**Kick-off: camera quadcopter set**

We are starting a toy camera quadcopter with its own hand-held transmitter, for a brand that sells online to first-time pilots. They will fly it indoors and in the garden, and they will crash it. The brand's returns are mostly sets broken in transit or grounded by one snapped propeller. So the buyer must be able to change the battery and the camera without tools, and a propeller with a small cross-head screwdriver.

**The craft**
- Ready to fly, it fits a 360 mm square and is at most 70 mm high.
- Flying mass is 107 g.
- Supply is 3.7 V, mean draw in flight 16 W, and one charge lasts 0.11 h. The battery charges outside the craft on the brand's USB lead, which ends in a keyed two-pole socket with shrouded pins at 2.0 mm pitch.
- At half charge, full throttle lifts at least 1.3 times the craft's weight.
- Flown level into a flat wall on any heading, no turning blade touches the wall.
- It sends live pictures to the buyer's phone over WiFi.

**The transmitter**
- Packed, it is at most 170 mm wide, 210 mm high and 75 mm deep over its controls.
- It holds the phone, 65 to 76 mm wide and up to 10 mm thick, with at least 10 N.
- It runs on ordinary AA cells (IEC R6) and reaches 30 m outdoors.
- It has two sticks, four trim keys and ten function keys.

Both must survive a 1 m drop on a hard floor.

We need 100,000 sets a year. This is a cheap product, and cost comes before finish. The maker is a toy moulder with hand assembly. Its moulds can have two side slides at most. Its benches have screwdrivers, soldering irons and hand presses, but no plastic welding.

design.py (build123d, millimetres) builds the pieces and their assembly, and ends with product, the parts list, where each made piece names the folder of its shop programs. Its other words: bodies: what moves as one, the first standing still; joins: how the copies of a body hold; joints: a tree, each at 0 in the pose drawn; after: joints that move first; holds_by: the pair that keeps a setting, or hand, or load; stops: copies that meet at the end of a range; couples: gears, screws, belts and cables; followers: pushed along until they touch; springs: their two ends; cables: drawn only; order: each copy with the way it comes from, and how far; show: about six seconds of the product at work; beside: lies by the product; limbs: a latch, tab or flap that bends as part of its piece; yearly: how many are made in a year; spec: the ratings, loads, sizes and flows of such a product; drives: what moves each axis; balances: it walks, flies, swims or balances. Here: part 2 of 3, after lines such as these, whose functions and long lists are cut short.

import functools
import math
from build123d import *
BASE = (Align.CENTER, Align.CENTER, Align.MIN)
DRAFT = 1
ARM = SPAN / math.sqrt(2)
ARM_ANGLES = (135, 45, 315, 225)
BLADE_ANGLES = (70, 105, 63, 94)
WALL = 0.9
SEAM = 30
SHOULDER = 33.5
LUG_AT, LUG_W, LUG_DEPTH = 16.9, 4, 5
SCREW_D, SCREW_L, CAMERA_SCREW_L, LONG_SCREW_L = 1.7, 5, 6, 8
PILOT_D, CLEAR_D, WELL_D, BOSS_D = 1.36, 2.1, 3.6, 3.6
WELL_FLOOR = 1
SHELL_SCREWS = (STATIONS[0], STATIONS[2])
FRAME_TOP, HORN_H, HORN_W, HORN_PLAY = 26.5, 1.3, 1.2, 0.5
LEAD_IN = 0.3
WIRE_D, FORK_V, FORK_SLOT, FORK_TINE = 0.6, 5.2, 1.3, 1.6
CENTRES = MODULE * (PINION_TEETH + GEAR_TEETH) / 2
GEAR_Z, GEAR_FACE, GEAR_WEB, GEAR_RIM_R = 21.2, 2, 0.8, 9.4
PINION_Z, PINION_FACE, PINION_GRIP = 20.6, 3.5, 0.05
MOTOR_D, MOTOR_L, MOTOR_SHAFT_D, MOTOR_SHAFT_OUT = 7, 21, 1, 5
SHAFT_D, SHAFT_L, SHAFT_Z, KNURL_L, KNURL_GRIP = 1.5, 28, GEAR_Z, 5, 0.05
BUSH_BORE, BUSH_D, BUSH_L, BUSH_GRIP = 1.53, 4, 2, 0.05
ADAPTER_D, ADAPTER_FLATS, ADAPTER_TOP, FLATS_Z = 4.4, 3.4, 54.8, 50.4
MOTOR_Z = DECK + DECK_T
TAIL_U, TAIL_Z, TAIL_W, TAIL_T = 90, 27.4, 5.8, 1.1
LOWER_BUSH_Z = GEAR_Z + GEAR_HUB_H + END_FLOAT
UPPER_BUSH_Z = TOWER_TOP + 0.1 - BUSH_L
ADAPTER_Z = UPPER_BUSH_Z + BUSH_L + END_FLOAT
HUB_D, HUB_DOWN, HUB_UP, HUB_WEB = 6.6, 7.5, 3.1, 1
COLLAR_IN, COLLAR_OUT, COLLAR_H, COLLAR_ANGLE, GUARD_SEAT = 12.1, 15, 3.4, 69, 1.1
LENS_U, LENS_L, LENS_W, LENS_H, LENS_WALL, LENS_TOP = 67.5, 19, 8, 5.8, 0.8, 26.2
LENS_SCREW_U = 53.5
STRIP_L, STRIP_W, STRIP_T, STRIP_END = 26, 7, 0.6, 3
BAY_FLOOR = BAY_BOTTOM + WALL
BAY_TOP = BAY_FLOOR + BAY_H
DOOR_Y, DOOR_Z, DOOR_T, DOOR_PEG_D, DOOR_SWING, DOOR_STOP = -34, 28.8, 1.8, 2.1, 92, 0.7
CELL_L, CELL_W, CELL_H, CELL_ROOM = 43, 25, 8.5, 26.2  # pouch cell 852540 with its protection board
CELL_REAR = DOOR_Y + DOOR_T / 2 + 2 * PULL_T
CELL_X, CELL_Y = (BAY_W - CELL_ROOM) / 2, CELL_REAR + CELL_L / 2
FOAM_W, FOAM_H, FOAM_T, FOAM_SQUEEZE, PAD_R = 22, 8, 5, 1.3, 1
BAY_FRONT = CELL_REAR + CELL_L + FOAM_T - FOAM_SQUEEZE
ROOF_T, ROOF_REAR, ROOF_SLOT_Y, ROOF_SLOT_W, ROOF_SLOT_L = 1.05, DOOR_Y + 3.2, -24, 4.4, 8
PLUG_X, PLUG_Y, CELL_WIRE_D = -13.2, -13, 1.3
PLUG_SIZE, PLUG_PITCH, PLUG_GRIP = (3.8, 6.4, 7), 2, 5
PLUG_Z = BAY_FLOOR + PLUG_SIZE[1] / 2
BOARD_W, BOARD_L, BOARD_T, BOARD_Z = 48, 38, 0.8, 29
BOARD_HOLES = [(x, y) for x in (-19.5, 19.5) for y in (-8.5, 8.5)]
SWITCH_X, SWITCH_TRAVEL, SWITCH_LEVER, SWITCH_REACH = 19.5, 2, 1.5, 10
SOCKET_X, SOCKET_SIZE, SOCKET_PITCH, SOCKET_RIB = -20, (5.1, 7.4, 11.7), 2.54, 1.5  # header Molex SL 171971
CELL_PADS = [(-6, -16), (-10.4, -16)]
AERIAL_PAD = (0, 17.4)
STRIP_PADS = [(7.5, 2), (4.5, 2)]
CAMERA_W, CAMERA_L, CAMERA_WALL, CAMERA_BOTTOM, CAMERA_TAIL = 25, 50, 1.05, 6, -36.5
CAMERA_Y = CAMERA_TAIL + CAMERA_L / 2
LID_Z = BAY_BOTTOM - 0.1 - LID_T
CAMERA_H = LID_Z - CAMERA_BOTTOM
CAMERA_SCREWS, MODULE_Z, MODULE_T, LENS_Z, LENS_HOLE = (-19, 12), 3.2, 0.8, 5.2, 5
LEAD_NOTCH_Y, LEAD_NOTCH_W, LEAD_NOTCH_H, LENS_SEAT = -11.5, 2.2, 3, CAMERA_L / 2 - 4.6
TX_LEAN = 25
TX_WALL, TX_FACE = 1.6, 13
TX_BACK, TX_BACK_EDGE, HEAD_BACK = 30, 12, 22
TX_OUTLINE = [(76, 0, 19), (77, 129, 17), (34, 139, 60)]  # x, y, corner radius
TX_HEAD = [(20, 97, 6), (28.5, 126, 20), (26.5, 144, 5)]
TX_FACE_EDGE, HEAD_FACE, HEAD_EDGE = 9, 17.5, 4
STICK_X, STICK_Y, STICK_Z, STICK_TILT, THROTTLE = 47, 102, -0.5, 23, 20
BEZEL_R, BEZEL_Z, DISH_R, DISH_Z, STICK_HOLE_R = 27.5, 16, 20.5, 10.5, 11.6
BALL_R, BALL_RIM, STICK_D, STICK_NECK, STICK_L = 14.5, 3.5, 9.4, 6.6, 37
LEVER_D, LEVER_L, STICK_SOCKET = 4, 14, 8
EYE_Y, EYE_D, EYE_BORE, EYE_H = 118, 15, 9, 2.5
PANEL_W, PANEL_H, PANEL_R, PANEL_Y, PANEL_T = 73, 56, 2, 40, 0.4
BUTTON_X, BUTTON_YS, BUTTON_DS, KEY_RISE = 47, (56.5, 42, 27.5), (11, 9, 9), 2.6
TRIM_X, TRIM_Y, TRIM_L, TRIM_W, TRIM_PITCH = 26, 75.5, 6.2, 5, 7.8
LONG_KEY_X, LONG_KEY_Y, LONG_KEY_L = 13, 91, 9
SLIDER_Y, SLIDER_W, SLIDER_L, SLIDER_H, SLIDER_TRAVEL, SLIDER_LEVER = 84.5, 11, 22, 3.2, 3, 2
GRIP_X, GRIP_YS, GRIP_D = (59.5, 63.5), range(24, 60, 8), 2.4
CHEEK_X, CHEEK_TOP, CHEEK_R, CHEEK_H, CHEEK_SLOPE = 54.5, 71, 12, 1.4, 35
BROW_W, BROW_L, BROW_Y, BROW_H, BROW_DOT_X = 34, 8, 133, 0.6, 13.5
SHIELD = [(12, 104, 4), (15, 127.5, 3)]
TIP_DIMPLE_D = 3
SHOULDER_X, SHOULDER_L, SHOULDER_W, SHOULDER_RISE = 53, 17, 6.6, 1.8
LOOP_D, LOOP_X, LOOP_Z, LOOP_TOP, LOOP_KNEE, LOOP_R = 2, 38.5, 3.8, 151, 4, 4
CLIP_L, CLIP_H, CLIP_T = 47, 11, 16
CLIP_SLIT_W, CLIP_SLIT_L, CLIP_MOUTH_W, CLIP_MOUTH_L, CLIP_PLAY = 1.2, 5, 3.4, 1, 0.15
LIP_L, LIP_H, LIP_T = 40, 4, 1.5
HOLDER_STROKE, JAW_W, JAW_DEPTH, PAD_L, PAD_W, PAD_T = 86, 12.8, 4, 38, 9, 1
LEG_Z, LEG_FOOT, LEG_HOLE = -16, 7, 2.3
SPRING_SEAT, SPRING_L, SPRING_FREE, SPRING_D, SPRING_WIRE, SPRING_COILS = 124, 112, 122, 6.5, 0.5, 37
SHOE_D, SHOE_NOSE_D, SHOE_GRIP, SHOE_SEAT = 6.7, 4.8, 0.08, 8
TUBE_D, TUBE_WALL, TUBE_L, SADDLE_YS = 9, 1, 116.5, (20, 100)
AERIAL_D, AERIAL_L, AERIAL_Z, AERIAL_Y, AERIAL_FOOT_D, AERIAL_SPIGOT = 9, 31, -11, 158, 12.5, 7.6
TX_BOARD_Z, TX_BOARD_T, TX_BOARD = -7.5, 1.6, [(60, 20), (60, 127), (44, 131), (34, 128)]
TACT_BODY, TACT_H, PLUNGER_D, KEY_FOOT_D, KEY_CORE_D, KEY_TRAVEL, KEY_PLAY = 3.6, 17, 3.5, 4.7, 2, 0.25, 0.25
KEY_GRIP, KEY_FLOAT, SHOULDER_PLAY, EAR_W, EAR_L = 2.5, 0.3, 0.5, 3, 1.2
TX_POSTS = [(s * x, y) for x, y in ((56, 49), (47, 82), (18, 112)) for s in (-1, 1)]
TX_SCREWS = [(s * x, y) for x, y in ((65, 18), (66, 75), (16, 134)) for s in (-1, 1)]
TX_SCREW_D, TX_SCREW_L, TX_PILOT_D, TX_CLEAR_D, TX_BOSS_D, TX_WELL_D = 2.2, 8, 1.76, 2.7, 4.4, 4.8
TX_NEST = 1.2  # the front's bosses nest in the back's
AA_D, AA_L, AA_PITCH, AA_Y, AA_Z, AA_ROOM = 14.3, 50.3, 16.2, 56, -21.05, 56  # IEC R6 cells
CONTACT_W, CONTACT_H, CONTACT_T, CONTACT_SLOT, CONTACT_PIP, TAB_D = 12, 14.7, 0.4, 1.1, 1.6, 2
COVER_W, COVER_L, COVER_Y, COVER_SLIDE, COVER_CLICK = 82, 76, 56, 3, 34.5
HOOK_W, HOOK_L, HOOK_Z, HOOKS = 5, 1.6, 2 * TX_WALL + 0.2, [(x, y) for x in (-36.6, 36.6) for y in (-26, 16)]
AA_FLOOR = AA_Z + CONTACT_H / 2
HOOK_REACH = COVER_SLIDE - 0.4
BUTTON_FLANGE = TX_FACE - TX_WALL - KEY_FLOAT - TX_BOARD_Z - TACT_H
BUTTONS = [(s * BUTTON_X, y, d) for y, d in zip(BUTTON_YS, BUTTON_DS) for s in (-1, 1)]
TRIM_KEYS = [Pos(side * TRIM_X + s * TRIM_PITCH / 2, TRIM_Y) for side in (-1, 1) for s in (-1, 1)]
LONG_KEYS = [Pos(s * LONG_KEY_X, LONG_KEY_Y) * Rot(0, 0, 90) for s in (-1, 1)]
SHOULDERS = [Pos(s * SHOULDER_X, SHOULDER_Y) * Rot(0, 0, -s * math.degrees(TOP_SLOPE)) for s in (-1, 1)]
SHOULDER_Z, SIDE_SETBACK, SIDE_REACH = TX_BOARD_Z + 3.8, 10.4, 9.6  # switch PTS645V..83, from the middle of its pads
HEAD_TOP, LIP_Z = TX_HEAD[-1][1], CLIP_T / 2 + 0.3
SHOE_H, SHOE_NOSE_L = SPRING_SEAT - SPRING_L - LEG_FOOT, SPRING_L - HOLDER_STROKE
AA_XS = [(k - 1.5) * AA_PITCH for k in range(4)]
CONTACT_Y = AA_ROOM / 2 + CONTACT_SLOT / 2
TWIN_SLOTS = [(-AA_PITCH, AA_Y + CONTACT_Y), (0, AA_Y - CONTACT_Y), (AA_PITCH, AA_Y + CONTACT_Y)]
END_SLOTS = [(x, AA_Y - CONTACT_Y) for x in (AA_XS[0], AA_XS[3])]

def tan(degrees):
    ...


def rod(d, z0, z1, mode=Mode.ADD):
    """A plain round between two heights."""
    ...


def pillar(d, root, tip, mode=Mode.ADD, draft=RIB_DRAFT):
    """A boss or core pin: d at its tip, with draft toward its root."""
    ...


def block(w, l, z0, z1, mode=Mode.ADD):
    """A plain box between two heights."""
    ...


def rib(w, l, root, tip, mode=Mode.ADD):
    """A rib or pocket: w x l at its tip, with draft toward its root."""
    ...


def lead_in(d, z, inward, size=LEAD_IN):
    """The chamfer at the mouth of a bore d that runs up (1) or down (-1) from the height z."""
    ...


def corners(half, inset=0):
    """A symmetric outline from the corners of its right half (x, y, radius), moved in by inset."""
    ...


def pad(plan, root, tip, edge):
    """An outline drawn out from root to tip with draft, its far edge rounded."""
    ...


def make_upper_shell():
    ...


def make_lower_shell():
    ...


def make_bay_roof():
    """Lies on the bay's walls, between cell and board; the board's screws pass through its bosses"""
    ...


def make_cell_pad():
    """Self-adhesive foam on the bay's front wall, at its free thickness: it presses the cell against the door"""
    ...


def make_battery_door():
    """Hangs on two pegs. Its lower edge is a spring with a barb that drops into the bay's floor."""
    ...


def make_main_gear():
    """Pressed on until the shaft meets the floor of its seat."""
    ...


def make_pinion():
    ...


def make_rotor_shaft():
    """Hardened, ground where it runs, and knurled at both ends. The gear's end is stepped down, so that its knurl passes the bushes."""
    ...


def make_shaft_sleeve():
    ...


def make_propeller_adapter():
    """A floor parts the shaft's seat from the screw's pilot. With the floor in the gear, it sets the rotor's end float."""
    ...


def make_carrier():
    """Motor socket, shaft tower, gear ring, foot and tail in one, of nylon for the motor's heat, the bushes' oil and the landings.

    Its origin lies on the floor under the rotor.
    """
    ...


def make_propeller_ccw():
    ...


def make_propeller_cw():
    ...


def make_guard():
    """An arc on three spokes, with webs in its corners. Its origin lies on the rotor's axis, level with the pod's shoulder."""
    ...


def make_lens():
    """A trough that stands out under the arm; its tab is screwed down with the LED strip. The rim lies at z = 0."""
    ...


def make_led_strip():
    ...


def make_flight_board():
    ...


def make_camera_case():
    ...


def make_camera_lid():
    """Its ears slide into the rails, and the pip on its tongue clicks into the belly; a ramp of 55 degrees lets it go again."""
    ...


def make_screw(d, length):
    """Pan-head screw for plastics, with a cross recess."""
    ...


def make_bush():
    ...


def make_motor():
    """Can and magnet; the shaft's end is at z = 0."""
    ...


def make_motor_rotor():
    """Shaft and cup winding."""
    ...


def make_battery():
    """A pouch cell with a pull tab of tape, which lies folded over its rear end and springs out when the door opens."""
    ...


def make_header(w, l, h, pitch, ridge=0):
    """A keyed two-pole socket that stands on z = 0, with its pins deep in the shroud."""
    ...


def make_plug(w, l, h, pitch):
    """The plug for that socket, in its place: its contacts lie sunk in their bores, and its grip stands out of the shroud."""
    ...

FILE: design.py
def make_slide_switch(w, l, h, travel):
    with BuildPart() as switch:
        block(w, l, 0, h)
        block(w - 1, 4 + travel, 1, h - 0.5, Mode.SUBTRACT)
        block(2.1, 2.2 + travel, 1, h, Mode.SUBTRACT)
    return switch.part


def make_switch_lever(w, h, side, reach):
    with BuildPart() as lever:
        block(w - 1.1, 4, 1.05, h - 0.55)
        block(side, side, 1.05, reach)
        chamfer(lever.faces().sort_by(Axis.Z)[-1].edges(), LEAD_IN)
    return lever.part


def make_aerial():
    """A quarter-wave wire, soldered upright to the flight board and bent over under the dome."""
    with BuildPart() as aerial:
        with BuildLine():
            FilletPolyline((0, 0, 0), (0, 0, 8), (0, -24, 8), radius=3)
        with BuildSketch():
            Circle(0.4)
        sweep()
    return aerial.part


def make_camera_lens():
    with BuildPart() as lens:
        rod(5, 0, 1.5)
        rod(6.4, 1.5, 3)
        with Locations((0, 0, 3)):
            Cone(1.8, 0.8, 0.5, align=BASE)
    return lens.part


def make_camera_module():
    """WiFi board with its shield can, and the image sensor in a lens holder on its front edge."""
    with BuildPart() as module:
        with Locations((0, -1.5)):
            block(CAMERA_W - 5, CAMERA_L - 10, 0, MODULE_T)
        with Locations((0, -4)):
            block(15, 16, MODULE_T, MODULE_T + 2)
        with Locations((0, LENS_SEAT - 2.5)):
            block(8, 5, -1.8, 5.8)
        with Locations(*[(0, y) for y in CAMERA_SCREWS]):
            rod(CLEAR_D, 0, MODULE_T, Mode.SUBTRACT)
    return module.part


# The transmitter


def stick_places():
    return Locations(*[(s * STICK_X, STICK_Y) for s in (-1, 1)])


@functools.cache
def front_skin(inset=0):
    """The front of the case as a solid: face, grips, head and two dished bezels; with an inset, the room inside it."""
    with BuildPart() as bezel:
        with BuildSketch(Plane.XZ) as section:
            Polygon((0, 3), (BEZEL_R - inset, 3), (BEZEL_R - 1.5 - inset, BEZEL_Z - inset), (0, BEZEL_Z - inset), align=None)
            fillet(section.vertices().group_by(Axis.Y)[-1].sort_by(Axis.X)[-1], 3.6 - inset)
        revolve(axis=Axis.Z)
    with BuildPart() as cheeks:
        grow = (TX_FACE - 2) * tan(CHEEK_SLOPE) - 1.2 * inset
        with BuildSketch(Plane.XY.offset(2)):
            with Locations(*[(s * (CHEEK_X + CHEEK_TOP / 2), 0) for s in (-1, 1)]):
                RectangleRounded(CHEEK_TOP + 2 * grow, 2 * (CHEEK_TOP + grow), CHEEK_R + grow)
        extrude(amount=TX_FACE + CHEEK_H, taper=CHEEK_SLOPE)
        add(pad(corners(TX_OUTLINE, inset + 1.2), 0, TX_FACE + CHEEK_H - inset, TX_FACE_EDGE - 1 - inset), mode=Mode.INTERSECT)
    with BuildPart() as skin:
        add(pad(corners(TX_OUTLINE, inset), 0, TX_FACE - inset, TX_FACE_EDGE - inset))
        add(cheeks.part)
        add(pad(corners(TX_HEAD, inset), 0, HEAD_FACE - inset, HEAD_EDGE - inset))
        with stick_places():
            add(bezel.part)
            with Locations((0, 0, DISH_Z - 1.15 * inset)):
                Cone(STICK_HOLE_R - 0.8, DISH_R + 0.8, BEZEL_Z + 0.4 - DISH_Z, align=BASE, mode=Mode.SUBTRACT)
                rod(2 * DISH_R + 1.6, BEZEL_Z + 0.4 - DISH_Z, HEAD_FACE, Mode.SUBTRACT)
    return skin.part


@functools.cache
def make_transmitter_front():
    with BuildPart() as room:
        add(front_skin(TX_WALL))
        with Locations(*TX_SCREWS):
            pillar(TX_BOSS_D, HEAD_FACE, 0, Mode.SUBTRACT)
        with Locations((0, PANEL_Y)):
            block(PANEL_W + 4, PANEL_H + 4, TX_FACE - TX_WALL - PANEL_T, TX_FACE, Mode.SUBTRACT)
        # Ribs beside the ears of the oval keys
        with Locations(*TRIM_KEYS, *LONG_KEYS):
            with GridLocations(EAR_W + 0.3 + WALL, TRIM_W + 2 * KEY_PLAY + EAR_L + 0.2, 2, 2):
                rib(WALL, EAR_L, TX_FACE, TX_BOARD_Z + TACT_H, Mode.SUBTRACT)
    with BuildPart() as front:
        add(front_skin())
        add(room.part, mode=Mode.SUBTRACT)
        with Locations(*TX_SCREWS):
            rod(TX_BOSS_D, 0.3 - TX_NEST, 0)
            with Locations((0, 0, -TX_NEST)):
                Cone(TX_BOSS_D / 2 - 0.3, TX_BOSS_D / 2, 0.3, align=BASE)
            pillar(TX_PILOT_D - 0.2, -TX_NEST, TX_FACE - TX_WALL - 0.2, Mode.SUBTRACT)
        # The holder's lower jaw: a seat for its pad, and a lip in front of the phone
        lip = LOOP_Z + LIP_Z
        with BuildSketch(Plane.YZ):
            with Locations((HEAD_TOP, 0)):
                Polygon((-1, 0), (0, 0), (lip * tan(DRAFT), lip), (LIP_H - 0.6, lip), (LIP_H, lip + 0.6), (LIP_H, lip + LIP_T), (-1, lip + LIP_T + 0.1), align=None)
        extrude(amount=LIP_L / 2, both=True)
        # The brow with its two dots, and the round eye in its shield
        shield = corners(SHIELD)
        with BuildSketch(Plane.XY.offset(HEAD_FACE)):
            add(shield)
            with Locations((0, BROW_Y)):
                RectangleRounded(BROW_W, BROW_L, 1.5)
        extrude(amount=BROW_H, taper=CHEEK_SLOPE)
        with Locations(*[(s * BROW_DOT_X, BROW_Y, HEAD_FACE) for s in (-1, 1)]):
            rod(GRIP_D + 0.6, 0, BROW_H, Mode.SUBTRACT)
        with Locations((0, EYE_Y, HEAD_FACE)):
            Cone(EYE_D / 2, EYE_D / 2 - 1.2, EYE_H, align=BASE)
            pillar(EYE_BORE, EYE_H, 0, Mode.SUBTRACT)
        # The panel's recess and the dimples of the grips
        with BuildSketch(Plane.XY.offset(TX_FACE)):
            with Locations((0, PANEL_Y)):
                RectangleRounded(PANEL_W + 0.4, PANEL_H + 0.4, PANEL_R + 0.2)
        with BuildSketch(Plane.XY.offset(TX_FACE + CHEEK_H)):
            with Locations(*[(s * x, y + 4 * k) for k, x in enumerate(GRIP_X) for y in GRIP_YS for s in (-1, 1)]):
                Circle(GRIP_D / 2)
        extrude(amount=-PANEL_T, mode=Mode.SUBTRACT)
        with BuildSketch(Plane.XY.offset(DISH_Z - 4)):
            with stick_places():
                Circle(STICK_HOLE_R)
            for x, y, d in BUTTONS:
                with Locations((x, y)):
                    Circle(d / 2 + KEY_PLAY)
            for places, length in ((TRIM_KEYS, TRIM_L), (LONG_KEYS, LONG_KEY_L)):
                with Locations(*places):
                    SlotOverall(length + 2 * KEY_PLAY, TRIM_W + 2 * KEY_PLAY)
            with Locations((0, SLIDER_Y - SLIDER_TRAVEL / 2)):
                Rectangle(5, 5 + SLIDER_TRAVEL)
        extrude(amount=BEZEL_Z, mode=Mode.SUBTRACT)
    return front.part


@functools.cache
def back_skin(inset=0):
    """The back of the case as a solid; with an inset, the room inside it."""
    with BuildPart() as skin:
        add(pad(corners(TX_OUTLINE, inset), 0, inset - TX_BACK, TX_BACK_EDGE - inset))
        add(pad(corners(TX_HEAD, inset), 0, inset - HEAD_BACK, HEAD_EDGE - inset))
    return skin.part


@functools.cache
def make_transmitter_back():
    """Carries the board, the cells and the antenna"""
    ledge, under = TX_WALL - TX_BACK, TX_BOARD_Z - TX_BOARD_T
    with BuildPart() as room:
        add(back_skin(TX_WALL))
        with Locations((0, AA_Y)):
            rib(4 * AA_PITCH + 1.6, AA_ROOM + 2 * CONTACT_SLOT + 2.8, -TX_BACK, AA_FLOOR + TX_WALL, Mode.SUBTRACT)
        with Locations((0, COVER_Y - COVER_SLIDE / 2)):
            block(COVER_W + 3, COVER_L + COVER_SLIDE + 3, -TX_BACK, ledge + TX_WALL, Mode.SUBTRACT)
        with Locations(*TX_POSTS):
            pillar(TX_BOSS_D, -TX_BACK, under, Mode.SUBTRACT)
        with Locations(*TX_SCREWS):
            pillar(TX_WELL_D + 2.6, -TX_BACK, 0, Mode.SUBTRACT)
        # For each guide tube of the holder: two saddles, a braced wall that guides the leg and seats the spring, and a rib that backs the shoe while the leg is pressed in
        with Locations(*[(s * LOOP_X, 0) for s in (-1, 1)]):
            with Locations(*[(0, y) for y in SADDLE_YS]):
                rib(TUBE_D + 2.4, 1.1, -TX_BACK, LEG_Z - 0.5, Mode.SUBTRACT)
            with Locations((0, SPRING_SEAT + 0.7)):
                rib(TUBE_D, 1.3, -TX_BACK, LEG_Z + TUBE_D / 2, Mode.SUBTRACT)
            with Locations(*[(side * (TUBE_D / 2 - 1), SPRING_SEAT + 10.7) for side in (-1, 1)]):
                rib(WALL, 20, -TX_BACK, LEG_Z + TUBE_D / 2 - 1, Mode.SUBTRACT)
            with Locations((0, LEG_FOOT / 2 - 0.2)):
                rib(1.2, LEG_FOOT - 0.4, -TX_BACK, LEG_Z + TUBE_D / 2 - 1, Mode.SUBTRACT)
    with BuildPart() as back:
        add(back_skin())
        with Locations((0, (AERIAL_Y + HEAD_TOP - 1) / 2, AERIAL_Z)):
            Cone(AERIAL_FOOT_D / 2 + 0.3, AERIAL_FOOT_D / 2 - 0.3, AERIAL_Y - HEAD_TOP + 1, rotation=(-90, 0, 0))
        # Two lugs stand behind the phone's lower edge
        with Locations(*[Pos(s * 3 * LIP_L / 8, HEAD_TOP, LOOP_Z - LIP_Z - LIP_T / 2) * Rot(-90, 0, 0) for s in (-1, 1)]):
            rib(LIP_L / 4, LIP_T, -1, LIP_H)
        add(room.part, mode=Mode.SUBTRACT)
        with Locations(Pos(0, AERIAL_Y, AERIAL_Z) * Rot(-90, 0, 0)):
            pillar(AERIAL_SPIGOT - 0.25, 0, -18, Mode.SUBTRACT)
        with Locations(*TX_SCREWS):
            pillar(TX_WELL_D, -TX_BACK, -TX_NEST - TX_WALL, Mode.SUBTRACT)
            rod(TX_CLEAR_D, -TX_NEST - TX_WALL, 0, Mode.SUBTRACT)
            rod(TX_BOSS_D + 0.4, -TX_NEST, 0, Mode.SUBTRACT)
        with Locations(*TX_POSTS):
            pillar(TX_PILOT_D - 0.25, under, under - 17, Mode.SUBTRACT)
        with Locations(*SHOULDERS):
            block(SHOULDER_L + 2 * SHOULDER_PLAY, 8, SHOULDER_Z - SHOULDER_W / 2 - SHOULDER_PLAY, 0, Mode.SUBTRACT)
        with Locations(*[Pos(s * LOOP_X, 0, LEG_Z) * Rot(-90, 0, 0) for s in (-1, 1)]):
            rod(LEG_HOLE, SPRING_SEAT - 1, LOOP_TOP, Mode.SUBTRACT)
            for y in SADDLE_YS:
                rod(TUBE_D + 0.06, y - 1, y + 1, Mode.SUBTRACT)
        # The cover's recess, with slots for its hooks and its catch
        with BuildSketch(Plane.XY.offset(-TX_BACK)):
            with Locations((0, COVER_Y - COVER_SLIDE / 2)):
                RectangleRounded(COVER_W + 0.4, COVER_L + COVER_SLIDE + 0.4, 3.2)
        extrude(amount=TX_WALL, mode=Mode.SUBTRACT)
        with Locations(*[(x, COVER_Y + y - COVER_SLIDE / 2) for x, y in HOOKS]):
            block(HOOK_W + 0.4, HOOK_L + COVER_SLIDE + 0.4, ledge, ledge + TX_WALL, Mode.SUBTRACT)
        with Locations((0, COVER_Y + COVER_CLICK)):
            block(9, 2.2, ledge, ledge + TX_WALL, Mode.SUBTRACT)
        # Four channels for the cells, and the slots of their contacts
        with Locations(*[(x, AA_Y) for x in AA_XS]):
            rib(AA_PITCH - 1.5, AA_ROOM - 3, ledge, AA_FLOOR, Mode.SUBTRACT)
            rib(CONTACT_W - 3, AA_ROOM + 0.6, ledge, AA_FLOOR, Mode.SUBTRACT)
        with Locations(*TWIN_SLOTS):
            rib(AA_PITCH + CONTACT_W + 0.1, CONTACT_SLOT, ledge, AA_FLOOR, Mode.SUBTRACT)
        with Locations(*END_SLOTS):
            rib(CONTACT_W + 0.1, CONTACT_SLOT, ledge, AA_FLOOR, Mode.SUBTRACT)
            block(TAB_D + 1, CONTACT_SLOT, AA_FLOOR, AA_FLOOR + TX_WALL, Mode.SUBTRACT)
    return back.part


def make_cell_cover():
    """Slides up on its four hooks until the pip on its tongue clicks in; a ramp of 50 degrees lets it go again"""
    with BuildPart() as cover:
        with BuildSketch():
            RectangleRounded(COVER_W, COVER_L, 3)
            with Locations(*[(s * 4.6, COVER_L / 2 - 9) for s in (-1, 1)]):
                Rectangle(1.2, 18, mode=Mode.SUBTRACT)
            with Locations(*[(x, y + (HOOK_L + HOOK_REACH + 0.2) / 2) for x, y in HOOKS]):
                Rectangle(HOOK_W + 0.4, HOOK_REACH + 0.2, mode=Mode.SUBTRACT)
        extrude(amount=TX_WALL)
        with Locations(*HOOKS):
            block(HOOK_W, HOOK_L, TX_WALL, HOOK_Z + 1.2)
            with Locations((0, (HOOK_L + HOOK_REACH) / 2)):
                block(HOOK_W, HOOK_REACH, HOOK_Z, HOOK_Z + 1.2)
        with BuildSketch(Plane.YZ):
            with Locations((COVER_CLICK, TX_WALL)):
                Polygon((-1, 0), (1, 0), (0, 0.6), (-0.5, 0.6), align=None)
        extrude(amount=4, both=True)
        # Grooves for the thumb
        with GridLocations(0, 2.6, 1, 6):
            block(22, 1.2, 0, 0.4, Mode.SUBTRACT)
    return cover.part


def make_red_panel():
    with BuildPart() as panel:
        with BuildSketch():
            RectangleRounded(PANEL_W, PANEL_H, PANEL_R)
        extrude(amount=PANEL_T)
    return panel.part


def make_stick():
    """Ball and lever in one, about the pivot of its stick unit."""
    neck = STICK_NECK / 2
    with BuildPart() as stick:
        with BuildSketch(Plane.XZ) as section:
            Circle(BALL_R)
            Circle(BALL_R - 1.2, mode=Mode.SUBTRACT)
            Polygon((0, STICK_SOCKET), (neck - 0.1, STICK_SOCKET), (neck, BALL_R - 1), (neck, STICK_L - 14), (STICK_D / 2, STICK_L - 7), (STICK_D / 2, STICK_L), (0, STICK_L), align=None)
            with Locations((0, BALL_RIM)):
                Rectangle(BALL_R + 1, STICK_L, align=(Align.MIN, Align.MIN), mode=Mode.INTERSECT)
            fillet(section.vertices().group_by(Axis.Y)[-1].sort_by(Axis.X)[-1], 2.6)
        revolve(axis=Axis.Z)
        rod(LEVER_D - 0.08, STICK_SOCKET, LEVER_L, Mode.SUBTRACT)
        lead_in(LEVER_D - 0.08, STICK_SOCKET, 1)
        pillar(LEVER_D - 0.9, LEVER_L, STICK_L - 2.4, Mode.SUBTRACT)
        lead_in(TIP_DIMPLE_D - 1, STICK_L, -1, 0.5)
    return stick.part


def make_button(d):
    """A hollow cap that floats in its hole, with a flange under the face. Its flat foot stands on the plunger, whose tip is at z = 0."""
    flange, top = BUTTON_FLANGE, TX_FACE + KEY_RISE - TX_BOARD_Z - TACT_H
    with BuildPart() as button:
        pillar(d - 0.1, flange, top)
        fillet(button.edges().sort_by(Axis.Z)[-1], 2)
        rod(d + 2.4, flange - 1, flange)
        with Locations((0, 0, flange - 1)):
            Cone(d / 2 - 0.95, d / 2 - 1.05, top - flange - 0.5, align=BASE, mode=Mode.SUBTRACT)
        pillar(KEY_FOOT_D, top - 1, 0)
        pillar(KEY_CORE_D, 0, top - 1.5, Mode.SUBTRACT)
    return button.part


def make_large_button():
    return make_button(BUTTON_DS[0])


def make_small_button():
    return make_button(BUTTON_DS[1])


def make_oval_key(length):
    """Floats in its hole and stands on the plunger; two ears between ribs under the face keep it in and square."""
    top = TX_FACE + KEY_RISE - 0.6 - TX_BOARD_Z - TACT_H
    with BuildSketch() as plan:
        SlotOverall(length, TRIM_W)
    with BuildPart() as key:
        add(pad(plan.sketch, 0, top, 1.6))
        block(EAR_W, TRIM_W + 2 * EAR_L, 0, BUTTON_FLANGE)
        pillar(KEY_CORE_D, 0, top - 1.5, Mode.SUBTRACT)
    return key.part


def make_trim_key():
    return make_oval_key(TRIM_L)


def make_long_key():
    return make_oval_key(LONG_KEY_L)


def make_shoulder_key():
    """Pressed on the plunger, whose tip is at z = 0; two ears behind the wall keep it in."""
    face = SIDE_SETBACK - SIDE_REACH
    top = face + SHOULDER_RISE
    with BuildPart() as key:
        add(pad(corners([(SHOULDER_L / 2, -SHOULDER_W / 2, 2), (SHOULDER_L / 2, SHOULDER_W / 2, 2)]), -KEY_GRIP, top, 1.4))
        block(SHOULDER_L + 3, SHOULDER_W - 2, -KEY_GRIP, face - TX_WALL - SHOULDER_PLAY)
        with GridLocations(SHOULDER_L / 2 + 1.8, 0, 2, 1):
            rib(SHOULDER_L / 2 - 4.6, SHOULDER_W - 2.8, -KEY_GRIP, top - 1.4, Mode.SUBTRACT)
        rod(PLUNGER_D - 0.06, -KEY_GRIP, 0, Mode.SUBTRACT)
        lead_in(PLUNGER_D - 0.06, -KEY_GRIP, 1)
        rod(KEY_CORE_D, 0, top - 1.5, Mode.SUBTRACT)
    return key.part


def make_power_slider():
    """Lies over the face, at z = 0; its stem is pressed on the switch's lever."""
    reach = TX_FACE + 0.2 - TX_BOARD_Z - 9
    with BuildPart() as slider:
        add(pad(corners([(SLIDER_W / 2, -SLIDER_L / 2, 2.4), (SLIDER_W / 2, SLIDER_L / 2, 2.4)]), 0, SLIDER_H, 1.2))
        rib(SLIDER_W - 2.8, SLIDER_L - 2.8, 0, SLIDER_H - 1.4, Mode.SUBTRACT)
        rib(4.2, 4.2, SLIDER_H - 1, -reach)
        block(SLIDER_LEVER - 0.08, SLIDER_LEVER - 0.08, -reach, 4 - reach, Mode.SUBTRACT)
        chamfer(slider.faces().sort_by(Axis.Z)[0].inner_wires()[0].edges(), LEAD_IN)
        pillar(1.6, 4 - reach, SLIDER_H - 2, Mode.SUBTRACT)
    return slider.part


def make_antenna():
    """A hollow stub; its spigot is cemented into the back of the case."""
    with BuildPart() as stub:
        pillar(AERIAL_D - 0.4, 0, AERIAL_L)
        fillet(stub.edges().sort_by(Axis.Z)[-1], 2.4)
        pillar(AERIAL_SPIGOT - 0.06, 0, -6)
        chamfer(stub.edges().sort_by(Axis.Z)[0], 0.3)
        pillar(AERIAL_SPIGOT - 4, -6, AERIAL_L - 2, Mode.SUBTRACT)
    return stub.part


def loop_corners():
    """Up one leg, forward to the bar that lies along x through the origin, and down the other leg."""
    right = [(LOOP_X - LOOP_KNEE, 0, 0), (LOOP_X, -LOOP_KNEE, LEG_Z - LOOP_Z), (LOOP_X, LEG_FOOT - LOOP_TOP, LEG_Z - LOOP_Z)]
    return [Vector(-x, y, z) for x, y, z in right[::-1]] + [Vector(corner) for corner in right]


def make_wire_loop():
    """Both legs are pressed into their shoes."""
    with BuildPart() as loop:
        with BuildLine(mode=Mode.PRIVATE) as path:
            FilletPolyline(loop_corners(), radius=LOOP_R)
        with BuildSketch(Plane(path.line @ 0, z_dir=path.line % 0)):
            Circle(LOOP_D / 2)
        sweep(path=path.line)
        chamfer(loop.faces().filter_by(GeomType.PLANE).edges(), LEAD_IN)
    return loop.part


def make_holder_spring():
    """A compression spring at its fitted length."""
    with BuildPart() as spring:
        rod(SPRING_D, 0, SPRING_L)
        rod(SPRING_D - 2 * SPRING_WIRE, 0, SPRING_L, Mode.SUBTRACT)
    return spring.part


def make_holder_shoe():
    """Pressed on a leg of the loop, it runs in the guide tube and carries the spring; its nose ends the stroke before the spring is solid"""
    top = SHOE_H + SHOE_NOSE_L
    with BuildPart() as shoe:
        pillar(SHOE_D, SHOE_H, 0)
        chamfer(shoe.edges().sort_by(Axis.Z)[0], LEAD_IN)
        pillar(SHOE_NOSE_D, SHOE_H, top)
        rod(LOOP_D - SHOE_GRIP, 0, SHOE_SEAT, Mode.SUBTRACT)
        pillar(LOOP_D + 0.2, top, SHOE_SEAT, Mode.SUBTRACT)
        lead_in(LOOP_D + 0.6, top, -1, 0.5)
    return shoe.part


def make_guide_tube():
    """Guides spring and shoe, and keeps them off the board's pins"""
    with BuildPart() as tube:
        rod(TUBE_D, 0, TUBE_L)
        rod(TUBE_D - 2 * TUBE_WALL, 0, TUBE_L, Mode.SUBTRACT)
    return tube.part


def make_jaw_pad():
    """Self-adhesive rubber, in both jaws of the holder"""
    with BuildPart() as rubber:
        with BuildSketch():
            RectangleRounded(PAD_L, PAD_W, PAD_R)
        extrude(amount=PAD_T)
    return rubber.part


def make_phone_clip():
    """The jaw on the loop's bar, which lies along x through its origin. Its groove takes the phone's edge right under the bar."""
    low, back = HEAD_TOP - LOOP_TOP, -CLIP_T / 2
    with BuildPart() as clip:
        add(pad(corners([(CLIP_L / 2, low, 2.4), (CLIP_L / 2, low + CLIP_H, 2.4)]), back, -back, 1.2))
        with Locations(*[(s * (CLIP_L - 1.8) / 4, low + (CLIP_H + JAW_DEPTH) / 2) for s in (-1, 1)]):
            rib(CLIP_L / 2 - 2.6, CLIP_H - JAW_DEPTH - 3.2, back, -back - TX_WALL, Mode.SUBTRACT)
        with BuildSketch(Plane.YZ):
            Polygon((low, -JAW_W / 2), (low + JAW_DEPTH, 0.6 - JAW_W / 2), (low + JAW_DEPTH, JAW_W / 2 - 0.6), (low, JAW_W / 2), align=None)
            with Locations((0, back / 2)):
                Trapezoid(LOOP_D + 0.4, -back, 87.1)
            # A flared mouth leads the bar in, and a slit with a round end runs on past it, so that both cheeks spring
            with Locations((0, back + CLIP_MOUTH_L / 2)):
                Trapezoid(CLIP_MOUTH_W, CLIP_MOUTH_L, 60)
            with Locations((0, CLIP_SLIT_L / 2)):
                Trapezoid(CLIP_SLIT_W + 2 * CLIP_SLIT_L * tan(DRAFT), CLIP_SLIT_L, 90 - DRAFT)
            with Locations((0, CLIP_SLIT_L)):
                Circle(CLIP_SLIT_W / 2)
        extrude(amount=CLIP_L, both=True, mode=Mode.SUBTRACT)
        Cylinder((LOOP_D + CLIP_PLAY) / 2, CLIP_L + 1, rotation=(0, 90, 0), mode=Mode.SUBTRACT)
    return clip.part


def make_transmitter_board():
    with BuildPart() as board:
        with BuildSketch():
            Polygon(*TX_BOARD, *[(-x, y) for x, y in TX_BOARD[::-1]], align=None)
            with Locations(*TX_POSTS):
                Circle(TX_CLEAR_D / 2, mode=Mode.SUBTRACT)
            with Locations(*END_SLOTS):
                Circle(TAB_D / 2, mode=Mode.SUBTRACT)
        extrude(amount=TX_BOARD_T)
    return board.part


# Bought parts of the transmitter


def make_stick_unit():
    """Gimbal frame with a potentiometer on two of its sides; it stands on the board."""
    pivot = STICK_Z - TX_BOARD_Z
    with BuildPart() as unit:
        block(15, 15, 0, pivot + 3)
        with Locations((9, 0)):
            block(3, 9, 0, pivot + 3)
        with Locations((0, -9)):
            block(9, 3, 0, pivot + 3)
        with Locations((0, 0, pivot)):
            Sphere(3.55, mode=Mode.SUBTRACT)
            Cone(2.6, 6.2, 3, align=BASE, mode=Mode.SUBTRACT)
    return unit.part


def make_stick_lever():
    with BuildPart() as lever:
        Sphere(3.5)
        rod(LEVER_D, 0, LEVER_L)
        chamfer(lever.edges().sort_by(Axis.Z)[-1], LEAD_IN)
    return lever.part


def make_tact_switch():
    with BuildPart() as switch:
        block(6, 6, 0, TACT_BODY)
        rod(PLUNGER_D + 1.1, 1.7 - KEY_TRAVEL, 2.8, Mode.SUBTRACT)
        rod(PLUNGER_D + 0.1, 2, TACT_BODY, Mode.SUBTRACT)
    return switch.part


def make_plunger(reach):
    with BuildPart() as plunger:
        rod(PLUNGER_D + 1, 1.75, 2.75)
        rod(PLUNGER_D, 2, reach)
        chamfer(plunger.edges().sort_by(Axis.Z)[-1], 0.2)
    return plunger.part


def make_side_switch():
    """A tact switch on a bracket that stands it on the board, at +y."""
    with BuildPart() as switch:
        add(make_tact_switch())
        with Locations((0, (3 + SHOULDER_Z - TX_BOARD_Z) / 2)):
            block(7, SHOULDER_Z - TX_BOARD_Z - 3, -2.5, TACT_BODY)
    return switch.part


def make_aa_cell():
    with BuildPart() as cell:
        rod(AA_D, 0, AA_L - 1.2)
        chamfer(cell.edges().filter_by(GeomType.CIRCLE), 0.45)
        rod(5.1, 0, AA_L)
    return cell.part


def make_contact(poles):
    """A plate with folded edges that stands in its slot; toward -y it has a pip (1) or a conical spring (-1) for each cell."""
    width = CONTACT_W + AA_PITCH * (len(poles) - 1)
    with BuildPart() as contact:
        Box(width, CONTACT_T, CONTACT_H)
        with GridLocations(width - 1, 0, 2, 1):
            Box(1, CONTACT_SLOT + 0.08, CONTACT_H)
        if len(poles) == 1:
            block(TAB_D - 0.06, CONTACT_T, 0, TX_BOARD_Z + 1 - AA_Z)
        for k, pole in enumerate(poles):
            depth = CONTACT_PIP if pole > 0 else 2 * CONTACT_Y - AA_L - CONTACT_PIP + 0.04
            with Locations(Pos(AA_PITCH * (k - (len(poles) - 1) / 2), 0) * Rot(90, 0, 0)):
                Cone(2.6 if pole > 0 else 4, 2, depth, align=BASE)
    return contact.part


# Where the copies stand

ARMS = [Rot(0, 0, a) for a in ARM_ANGLES]
ROTORS = [arm * Pos(ARM, 0, 0) for arm in ARMS]
MOTORS = [arm * Pos(ARM - CENTRES, 0, 0) for arm in ARMS]
HUBS = [rotor * Rot(0, 0, blade - a) for rotor, blade, a in zip(ROTORS, BLADE_ANGLES, ARM_ANGLES)]
LENSES = [arm * Pos(LENS_U, 0, LENS_TOP) for arm in ARMS]
STRIPS = [arm * Pos(LENS_SCREW_U, 0, LENS_TOP + STRIP_T) for arm in ARMS]
FLIP = Rot(180, 0, 0)
CAMERA = Pos(0, CAMERA_Y, CAMERA_BOTTOM)
SWITCH = Pos(SWITCH_X, 0, BOARD_Z) * FLIP
SOCKET = Pos(SOCKET_X, 0, BOARD_Z) * FLIP
CELL_PLUG = Pos(PLUG_X, PLUG_Y, PLUG_Z) * Rot(90, 0, 0)
SWITCH_SIZE, TX_SWITCH_SIZE = (3.9, 8.6, 3.6), (5.6, 12, 5)
TX_PLACE = Pos(-10, 183, 8.4) * Rot(90 - TX_LEAN, 0, 0)
ON_TX_BOARD = TX_PLACE * Pos(0, 0, TX_BOARD_Z)
PIVOTS = [TX_PLACE * Pos(s * STICK_X, STICK_Y, STICK_Z) for s in (-1, 1)]
STICKS = [PIVOTS[0] * Rot(-THROTTLE, 0, 0), PIVOTS[1]]
TACTS = [ON_TX_BOARD * at for at in (*(Pos(x, y) for x, y, d in BUTTONS), *TRIM_KEYS, *LONG_KEYS)]
SIDE_SWITCHES = [TX_PLACE * key * Pos(0, -SIDE_SETBACK, SHOULDER_Z) * Rot(-90, 0, 0) for key in SHOULDERS]
TWIN_CONTACTS = [Pos(x, y, AA_Z) * Rot(0 if y > AA_Y else 180, 0, 0) for x, y in TWIN_SLOTS]
END_CONTACTS = [Pos(x, y, AA_Z) * Rot(0, 0, 180) for x, y in END_SLOTS]
LEGS = [TX_PLACE * Pos(s * LOOP_X, SPRING_SEAT, LEG_Z) * Rot(90, 0, 0) for s in (-1, 1)]
JAW_PADS = [TX_PLACE * Pos(0, HEAD_TOP) * Rot(-90 - DRAFT, 0, 0) * Pos(0, -PAD_W / 2 - 0.3), TX_PLACE * Pos(0, HEAD_TOP + JAW_DEPTH, LOOP_Z) * Rot(90, 0, 0)]
AA_ENDS = [(x, s, AA_Y + s * (CONTACT_Y - CONTACT_PIP + 0.02)) for x, s in zip(AA_XS, (-1, 1, -1, 1))]

if __name__ == "__main__":
    screw, camera_screw, long_screw = (make_screw(SCREW_D, length) for length in (SCREW_L, CAMERA_SCREW_L, LONG_SCREW_L))
    case_screw, spring, shoe, tube, jaw_pad = make_screw(TX_SCREW_D, TX_SCREW_L), make_holder_spring(), make_holder_shoe(), make_guide_tube(), make_jaw_pad()
    carrier, motor, motor_rotor, pinion, gear = make_carrier(), make_motor(), make_motor_rotor(), make_pinion(), make_main_gear()
    shaft, sleeve, bush, adapter = make_rotor_shaft(), make_shaft_sleeve(), make_bush(), make_propeller_adapter()
    propeller_cw, propeller_ccw, guard, lens, strip = make_propeller_cw(), make_propeller_ccw(), make_guard(), make_lens(), make_led_strip()
    stick, stick_unit, stick_lever, tact, side_switch = make_stick(), make_stick_unit(), make_stick_lever(), make_tact_switch(), make_side_switch()
    large_button, small_button, trim_key, long_key, shoulder_key = make_large_button(), make_small_button(), make_trim_key(), make_long_key(), make_shoulder_key()
    aa_cell, twin_contact, plunger, side_plunger = make_aa_cell(), make_contact((-1, 1)), make_plunger(TACT_H), make_plunger(SIDE_REACH)
    assembly = Compound(children=[
        Location() * make_lower_shell(),  # Lower shell-1
        Location() * make_upper_shell(),  # Upper shell-1
        Pos(0, DOOR_Y, DOOR_Z) * make_battery_door(),  # Battery door-1
        *[at * carrier for at in ROTORS],  # Carrier
        *[at * Pos(0, 0, MOTOR_Z) * motor for at in MOTORS],  # Motor
        *[at * Pos(0, 0, MOTOR_Z) * motor_rotor for at in MOTORS],  # Motor rotor
        *[at * Pos(0, 0, PINION_Z) * Rot(0, 0, 180) * pinion for at in MOTORS],  # Pinion

        *[at * Pos(0, 0, GEAR_Z) * gear for at in ROTORS],  # Main gear
        *[at * Pos(0, 0, SHAFT_Z) * shaft for at in ROTORS],  # Rotor shaft
        *[at * Pos(0, 0, LOWER_BUSH_Z + BUSH_L) * sleeve for at in ROTORS],  # Shaft sleeve
        *[at * Pos(0, 0, z) * bush for z in (LOWER_BUSH_Z, UPPER_BUSH_Z) for at in ROTORS],  # Bush
        *[at * Pos(0, 0, ADAPTER_Z) * adapter for at in HUBS],  # Propeller adapter
        *[at * Pos(0, 0, ADAPTER_TOP) * propeller_cw for at in HUBS[0::2]],  # Propeller CW
        *[at * Pos(0, 0, ADAPTER_TOP) * propeller_ccw for at in HUBS[1::2]],  # Propeller CCW
        *[at * Pos(0, 0, ADAPTER_TOP + HUB_WEB) * screw for at in HUBS],  # Propeller screw
        *[at * Pos(0, 0, SHOULDER) * guard for at in ROTORS],  # Guard
        *[at * Pos(LUG_AT, 0, SHOULDER + GUARD_SEAT) * long_screw for at in ROTORS],  # Guard screw
        *[at * Pos(TAIL_U, 0, TAIL_Z + TAIL_T) * screw for at in ARMS],  # Carrier screw
        *[at * Pos(u, 0, SEAM - WELL_FLOOR) * FLIP * screw for u in SHELL_SCREWS for at in ARMS],  # Shell screw
        *[at * lens for at in LENSES[:2]],  # Red lens
        *[at * lens for at in LENSES[2:]],  # Green lens
        *[at * FLIP * strip for at in STRIPS[:2]],  # Red LED strip
        *[at * FLIP * strip for at in STRIPS[2:]],  # Green LED strip
        *[at * screw for at in STRIPS],  # Lens screw
        Pos(0, 0, BAY_TOP) * make_bay_roof(),  # Bay roof-1
        Pos(CELL_X, BAY_FRONT + 0.04, BAY_FLOOR + CELL_H / 2) * Rot(90, 0, 0) * make_cell_pad(),  # Cell pad-1
        Pos(0, 0, BOARD_Z) * make_flight_board(),  # Flight board-1
        *[Pos(x, y, BOARD_Z + BOARD_T) * long_screw for x, y in BOARD_HOLES],  # Board screw
        SWITCH * make_slide_switch(*SWITCH_SIZE, SWITCH_TRAVEL),  # Power switch-1
        SWITCH * Pos(0, -SWITCH_TRAVEL / 2) * make_switch_lever(SWITCH_SIZE[0], SWITCH_SIZE[2], SWITCH_LEVER, SWITCH_SIZE[2] + SWITCH_REACH),  # Power switch lever-1
        Pos(*AERIAL_PAD, BOARD_Z + BOARD_T) * make_aerial(),  # Aerial wire-1
        SOCKET * make_header(*SOCKET_SIZE, SOCKET_PITCH, SOCKET_RIB),  # Camera socket-1
        SOCKET * make_plug(*SOCKET_SIZE, SOCKET_PITCH),  # Camera plug-1
        Pos(CELL_X, CELL_Y, BAY_FLOOR) * make_battery(),  # Battery-1
        CELL_PLUG * make_header(*PLUG_SIZE, PLUG_PITCH),  # Battery socket-1
        CELL_PLUG * make_plug(*PLUG_SIZE, PLUG_PITCH),  # Battery plug-1
        CAMERA * make_camera_case(),  # Camera case-1
        CAMERA * Pos(0, 0, MODULE_Z) * make_camera_module(),  # Camera module-1
        CAMERA * Pos(0, LENS_SEAT, LENS_Z) * Rot(-90, 0, 0) * make_camera_lens(),  # Camera lens-1
        CAMERA * Pos(0, 0, CAMERA_H) * make_camera_lid(),  # Camera lid-1
        *[CAMERA * Pos(0, y, MODULE_Z - WELL_FLOOR) * FLIP * camera_screw for y in CAMERA_SCREWS],  # Camera screw
        TX_PLACE * make_transmitter_front(),  # Transmitter front-1
        TX_PLACE * make_transmitter_back(),  # Transmitter back-1
        TX_PLACE * Pos(0, PANEL_Y, TX_FACE - PANEL_T) * make_red_panel(),  # Red panel-1
        ON_TX_BOARD * Pos(0, 0, -TX_BOARD_T) * make_transmitter_board(),  # Transmitter board-1
        ON_TX_BOARD * Pos(-STICK_X, STICK_Y) * stick_unit,  # Throttle unit-1
        STICKS[0] * stick_lever,  # Throttle lever-1
        ON_TX_BOARD * Pos(STICK_X, STICK_Y) * Rot(0, 0, -90) * stick_unit,  # Stick unit-1
        STICKS[1] * stick_lever,  # Stick lever-1
        *[at * stick for at in STICKS],  # Stick
        *[at * tact for at in TACTS],  # Tact switch
        *[at * plunger for at in TACTS],  # Tact switch plunger
        *[at * side_switch for at in SIDE_SWITCHES],  # Side switch
        *[at * side_plunger for at in SIDE_SWITCHES],  # Side switch plunger
        *[at * Pos(0, 0, TACT_H) * large_button for at in TACTS[:2]],  # Large button
        *[at * Pos(0, 0, TACT_H) * small_button for at in TACTS[2:6]],  # Small button
        *[at * Pos(0, 0, TACT_H) * trim_key for at in TACTS[6:10]],  # Trim key
        *[at * Pos(0, 0, TACT_H) * long_key for at in TACTS[10:]],  # Long key
        *[at * Pos(0, 0, SIDE_REACH) * shoulder_key for at in SIDE_SWITCHES],  # Shoulder key
        ON_TX_BOARD * Pos(0, SLIDER_Y - SLIDER_TRAVEL / 2) * make_slide_switch(*TX_SWITCH_SIZE, SLIDER_TRAVEL),  # Slide switch-1
        ON_TX_BOARD * Pos(0, SLIDER_Y) * make_switch_lever(TX_SWITCH_SIZE[0], TX_SWITCH_SIZE[2], SLIDER_LEVER, TX_SWITCH_SIZE[2] + 8),  # Slide switch lever-1
        TX_PLACE * Pos(0, SLIDER_Y, TX_FACE + 0.2) * make_power_slider(),  # Power slider-1
        TX_PLACE * Pos(0, AERIAL_Y, AERIAL_Z) * Rot(-90, 0, 0) * make_antenna(),  # Antenna-1
        TX_PLACE * Pos(0, LOOP_TOP, LOOP_Z) * make_wire_loop(),  # Wire loop-1
        TX_PLACE * Pos(0, LOOP_TOP, LOOP_Z) * make_phone_clip(),  # Phone clip-1
        *[at * spring for at in LEGS],  # Holder spring
        *[at * Pos(0, 0, SPRING_L + SHOE_H) * FLIP * shoe for at in LEGS],  # Holder shoe
        *[at * Pos(0, 0, 0.3) * tube for at in LEGS],  # Guide tube
        *[at * jaw_pad for at in JAW_PADS],  # Jaw pad
        *[TX_PLACE * at * twin_contact for at in TWIN_CONTACTS],  # Twin contact
        TX_PLACE * END_CONTACTS[0] * make_contact((1,)),  # Plus contact-1
        TX_PLACE * END_CONTACTS[1] * make_contact((-1,)),  # Minus contact-1
        *[TX_PLACE * Pos(x, y, AA_Z) * Rot(-90 * s, 0, 0) * Pos(0, 0, -AA_L) * aa_cell for x, s, y in AA_ENDS],  # AA cell
        TX_PLACE * Pos(0, COVER_Y, -TX_BACK) * make_cell_cover(),  # Cell cover-1
        *[ON_TX_BOARD * Pos(x, y) * case_screw for x, y in TX_POSTS],  # Transmitter board screw
        *[TX_PLACE * Pos(x, y, -TX_NEST - TX_WALL) * FLIP * case_screw for x, y in TX_SCREWS],  # Case screw
    ])


def point(place, x=0, y=0, z=0):
    return [round(v, 3) for v in (place * Pos(x, y, z)).position]


def way(place, x, y, z):
    return [round(v, 5) for v in ((place * Pos(x, y, z)).position - place.position).normalized()]


def move(x, y, z):
    """A move in the transmitter's own directions."""
    return [round(a - b, 3) for a, b in zip(point(TX_PLACE, x, y, z), point(TX_PLACE))]


def copies(name, count, first=1):
    return [f"{name}-{k}" for k in range(first, first + count)]


def made(name, material, finish, **more):
    return {name: {"folder": name.lower().replace(" ", "_"), "material": material, "finish": finish, **more}}


def bought(name, what, finish, material, grams, **more):
    return {name: {"bought": what, "finish": finish, "material": material, "grams": grams, **more}}


def put(names, side, travel=30):
    return {"put": [names] if isinstance(names, str) else names, "from": side, "travel": travel}


def wire(d, colour, stops, place=Location()):
    return {"d": d, "finish": f"{colour} plastic", "through": [["frame", point(place, *at), way(place, *heading)] for at, heading in stops]}


def arm_wire(k, colour, stops, pad):
    """A wire from stops along arm k, down into its pad in that corner of the flight board."""
    hand = 1 if ARM_ANGLES[k] % 180 == 45 else -1
    u, v = (pad[0] + pad[1]) / math.sqrt(2), (pad[1] - pad[0]) / math.sqrt(2)
    stops = [*stops, ((u, v, BOARD_Z + BOARD_T), (0, 0, -1))]
    return wire(WIRE_D, colour, [((u, hand * v, z), (du, hand * dv, dz)) for (u, v, z), (du, dv, dz) in stops], ARMS[k])


def in_fork(u, side, n):
    """Where the first or second wire of a pair lies in the fork at u."""
    return (u, side * (FORK_V + (n - 0.5) * WIRE_D), FRAME_TOP + WIRE_D), (-1, 0, 0)


def motor_lead(n):
    """From the motor's cap, down inside the hood and through the forks on one side of the arm."""
    cap, u, v, inward = MOTOR_Z + MOTOR_L + 0.3, ARM - CENTRES - 4.9, -0.8 - 0.7 * n, (-1, 0, 0)
    return [((u + 4, v, cap), inward), ((u + 2, v, cap), inward), ((u, v, cap - 2), (0, 0, -1)), ((u - 0.4, v, SEAM + 8), (-0.1, 0, -1)),
            ((TAIL_U, v - 3.2, SEAM + 0.6), (-1, -0.3, -0.7)), *(in_fork(at, -1, n) for at in SHELL_SCREWS[::-1]), ((31 - 2 * n, v - 4.4 - n, SEAM + 2.6), inward)]


def light_lead(n):
    """From the back of an LED strip, through the fork on the other side of the arm."""
    x, v = STRIP_PADS[n]
    return [((LENS_SCREW_U + x, v, LENS_TOP + STRIP_T + 0.3), (-1, 0.6, 0.5)), ((50, FORK_V - 0.4 + 0.8 * n, SEAM - 2), (-1, 0, -0.1)), in_fork(SHELL_SCREWS[0], 1, n),
            ((32 - n, -0.5 + 1.6 * n, SEAM + 2.6), (-1, -0.6, 0))]


def cell_lead(n):
    """From the side of the cell's protection board, round into its plug."""
    z = PLUG_Z + (n - 0.5) * PLUG_PITCH
    return [((CELL_X - CELL_W / 2, CELL_REAR + 2.5, z), (-1, 0, 0)), ((PLUG_X, PLUG_Y - PLUG_SIZE[2] - PLUG_GRIP, z), (0, 1, 0))]


def battery_lead(n):
    """From the socket up through the roof to the flight board. Its loop in the channel lets the socket come 25 mm out of the door."""
    (pad_x, pad_y), x, r = CELL_PADS[n], PLUG_X + (0.5 - n) * 1.5, 3 * CELL_WIRE_D
    low, turn_y = BAY_FLOOR + CELL_WIRE_D, PLUG_Y + 12
    return [((PLUG_X, PLUG_Y, PLUG_Z + (n - 0.5) * PLUG_PITCH), (0, 1, 0)), ((x, turn_y, low), (0, 1, 0)), ((x, turn_y + r, low + r), (0, 0, 1)), ((x, turn_y, low + 2 * r - 0.2), (0, -1, 0)),
            ((x, ROOF_SLOT_Y + 2, low + 2 * r - 0.2), (0, -1, 0)), ((x, ROOF_SLOT_Y - 2, BOARD_Z + 2), (0, 0, 1)), (((x + pad_x) / 2, ROOF_SLOT_Y + 2, BOARD_Z + 5.6), (0.4, 1, 0)),
            ((pad_x, pad_y, BOARD_Z + BOARD_T + CELL_WIRE_D / 2), (0, 1, -0.8))]


def camera_lead(n):
    """From the WiFi board, under the lid's lug, and up into the plug."""
    s, y, z = 2 * n - 1, CAMERA_Y + LEAD_NOTCH_Y + (n - 0.5) * WIRE_D, LID_Z - LEAD_NOTCH_H + WIRE_D / 2
    plug_z = BOARD_Z - SOCKET_SIZE[2] - PLUG_GRIP
    return [((-7.8, y, CAMERA_BOTTOM + MODULE_Z + MODULE_T + 0.3), (-0.5, 0, 1)), ((2 - CAMERA_W / 2, y, z), (-1, 0, 0)), ((-CAMERA_W / 2 - 1, y, z), (-1, 0, 0)),
            ((SOCKET_X + 0.4 * s, -10, plug_z - 2.4), (0, 1, -0.1)), ((SOCKET_X + 0.4 * s, s * SOCKET_PITCH / 2 - 2.4, plug_z - 2.4), (0, 1, 0)), ((SOCKET_X, s * SOCKET_PITCH / 2, plug_z), (0, 0, 1))]


UP, DOWN = [0, 0, 1], [0, 0, -1]
OUT, IN, TOP = way(TX_PLACE, 0, 0, 1), way(TX_PLACE, 0, 0, -1), way(TX_PLACE, 0, 1, 0)
FOUR, FACE = (1, 2, 3, 4), range(len(TACTS))
PROPELLERS = ["Propeller CW-1", "Propeller CCW-1", "Propeller CW-2", "Propeller CCW-2"]
BLACK, WHITE, RED = "#1b1b1f plastic", "white plastic", "#d0202a plastic"
MOTOR_NAME = "coreless brushed DC motor 7 x 21, 3.7 V 2 A, winding 17000 KV, 0.55 ohm"  # KV: rpm a volt
KEYS = copies("Large button", 2) + copies("Small button", 4) + copies("Trim key", 4) + copies("Long key", 2) + copies("Shoulder key", 2)
SWITCHES = copies("Tact switch", len(TACTS)) + copies("Side switch", 2)
PLUNGERS = copies("Tact switch plunger", len(TACTS)) + copies("Side switch plunger", 2)
KEY_WAYS = [way(at, 0, 0, 1) for at in TACTS + SIDE_SWITCHES]
CONTACTS = copies("Twin contact", 3) + ["Plus contact-1", "Minus contact-1"]
HOLDER = ["Wire loop-1", "Phone clip-1", "Jaw pad-2", *copies("Holder shoe", 2)]
GIMBALS, LEVERS = ["Throttle unit-1", "Stick unit-1"], ["Throttle lever-1", "Stick lever-1"]
THROTTLE_NAME = "two-axis joystick with 10k potentiometers, friction brake on the throttle axis, centring spring on the yaw axis"
STICK_NAME = "two-axis joystick with 10k potentiometers, centring springs on both axes"
TRANSMITTER = [
    *(f"{name}-1" for name in ("Transmitter front", "Transmitter back", "Red panel", "Transmitter board", "Slide switch", "Slide switch lever", "Power slider", "Antenna", "Cell cover")),
    *KEYS, *SWITCHES, *PLUNGERS, *CONTACTS, *GIMBALS, *LEVERS, *copies("Stick", 2), *copies("AA cell", 4),
    *copies("Transmitter board screw", 6), *copies("Case screw", 6), *HOLDER, *copies("Holder spring", 2), *copies("Guide tube", 2), "Jaw pad-1",
]

product = {
    "name": "Toy camera quadcopter drone",
    "yearly": 100000,
    "balances": True,
    "pieces": {
        **made("Upper shell", "ABS", BLACK),
        **made("Lower shell", "ABS", WHITE),
        **made("Battery door", "ABS", WHITE),
        **made("Bay roof", "ABS", WHITE),
        **made("Cell pad", "foam", "black foam"),
        **made("Carrier", "PA6", WHITE),
        **made("Pinion", "acetal (POM)", WHITE),
        **made("Main gear", "acetal (POM)", "#f2efe4 plastic"),
        **made("Rotor shaft", "stainless steel 420", "stainless steel"),
        **made("Shaft sleeve", "stainless steel 304", "stainless steel"),
        **made("Propeller adapter", "PA6", "#f2efe4 plastic"),
        **made("Propeller CW", "PP", WHITE),
        **made("Propeller CCW", "PP", WHITE),
        **made("Guard", "PP", "#c4c6ca plastic"),
        **made("Red lens", "PS", "#f0503c plastic", folder="lens"),
        **made("Green lens", "PS", "#46c878 plastic", folder="lens"),
        **made("Red LED strip", "FR4", WHITE),
        **made("Green LED strip", "FR4", WHITE),
        **made("Flight board", "FR4", "green plastic"),
        **made("Camera case", "ABS", BLACK),
        **made("Camera lid", "ABS", BLACK),
        **bought("Motor", MOTOR_NAME, "nickel steel", "steel", 2.8),
        **bought("Motor rotor", MOTOR_NAME, "copper", "copper", 0.5),
        **bought("Bush", "oiled sintered bronze bush ISO 2795 1.5 x 4 x 2", "bronze", "bronze", 0.14),
        **bought("Power switch", "slide switch SS-12D00G10, 0.5 A", "steel", "steel", 0.25),
        **bought("Power switch lever", "slide switch SS-12D00G10, 0.5 A", BLACK, "PA6", 0.06),
        **bought("Camera socket", "keyed board socket Molex SL 171971, 2 poles, 2.54 mm pitch", BLACK, "PA6", 0.4),
        **bought("Camera plug", "keyed plug Molex SL, 2 poles, 2.54 mm pitch", BLACK, "PA6", 0.3),
        # The battery's own protection board reads the thermistor, so its lead has two poles
        **bought("Battery", "lithium polymer battery 3.7 V 0.5 Ah 25C, with protection board, thermistor and pull tab", "aluminium", "aluminium", 13.5),
        **bought("Battery socket", "keyed wire socket with shrouded pins, 2 poles, 2.0 mm pitch, 9 A (15 A for 10 s)", WHITE, "PA6", 0.15),
        **bought("Battery plug", "keyed plug with sunk female contacts, 2 poles, 2.0 mm pitch, 9 A (15 A for 10 s)", RED, "PA6", 0.15),
        **bought("Camera module", "WiFi camera module with lens, 3.7 V 0.9 W", "#20502c plastic", "FR4", 3),
        **bought("Camera lens", "WiFi camera module with lens, 3.7 V 0.9 W", "#10141c plastic", "PC", 0.15),
        **bought("Aerial wire", "insulated copper wire, 31 mm", "grey plastic", "copper", 0.06),
        **{name: {"bought": f"TAPPING {SCREW_D}x{SCREW_L}"} for name in ("Propeller screw", "Carrier screw", "Shell screw", "Lens screw")},
        "Camera screw": {"bought": f"TAPPING {SCREW_D}x{CAMERA_SCREW_L}"},
        **{name: {"bought": f"TAPPING {SCREW_D}x{LONG_SCREW_L}"} for name in ("Guard screw", "Board screw")},
        **made("Transmitter front", "ABS", BLACK),
        **made("Transmitter back", "ABS", BLACK),
        **made("Cell cover", "ABS", BLACK),
        **made("Phone clip", "ABS", BLACK),
        **made("Red panel", "PET", "#9c1420 plastic"),
        **made("Stick", "ABS", RED),
        **made("Large button", "ABS", RED),
        **made("Small button", "ABS", RED),
        **made("Trim key", "ABS", RED),
        **made("Long key", "ABS", RED),
        **made("Shoulder key", "ABS", RED),
        **made("Power slider", "ABS", RED),
        **made("Antenna", "ABS", RED),
        **made("Wire loop", "stainless steel 304", "stainless steel"),
        **made("Holder spring", "spring steel", "steel"),
        **made("Holder shoe", "acetal (POM)", WHITE),
        **made("Guide tube", "ABS", BLACK),
        **made("Jaw pad", "rubber EPDM", "black rubber"),
        **made("Transmitter board", "FR4", "green plastic"),
        **bought("Throttle unit", THROTTLE_NAME, "steel", "steel", 4),
        **bought("Throttle lever", THROTTLE_NAME, WHITE, "acetal (POM)", 0.4),
        **bought("Stick unit", STICK_NAME, "steel", "steel", 4),
        **bought("Stick lever", STICK_NAME, WHITE, "acetal (POM)", 0.4),
        **bought("Tact switch", "tact switch 6 x 6 x 17, with return spring", BLACK, "PA6", 0.25),
        **bought("Tact switch plunger", "tact switch 6 x 6 x 17, with return spring", BLACK, "PA6", 0.15),
        **bought("Side switch", "right-angle tact switch PTS645V, 8.35 mm actuator, with return spring", BLACK, "PA6", 0.35),
        **bought("Side switch plunger", "right-angle tact switch PTS645V, 8.35 mm actuator, with return spring", BLACK, "PA6", 0.07),
        **bought("Slide switch", "slide switch SS-12F44, 0.5 A", "steel", "steel", 0.8),
        **bought("Slide switch lever", "slide switch SS-12F44, 0.5 A", BLACK, "PA6", 0.12),
        **bought("Twin contact", "AA battery contact, twin, with conical spring", "nickel steel", "steel", 1.5),
        **bought("Plus contact", "AA battery contact, plus, with solder tab", "nickel steel", "steel", 0.6),
        **bought("Minus contact", "AA battery contact, minus, with conical spring and solder tab", "nickel steel", "steel", 0.9),
        "AA cell": {"bought": "CELL AA"},
        **{name: {"bought": f"TAPPING {TX_SCREW_D}x{TX_SCREW_L}"} for name in ("Transmitter board screw", "Case screw")},
    },
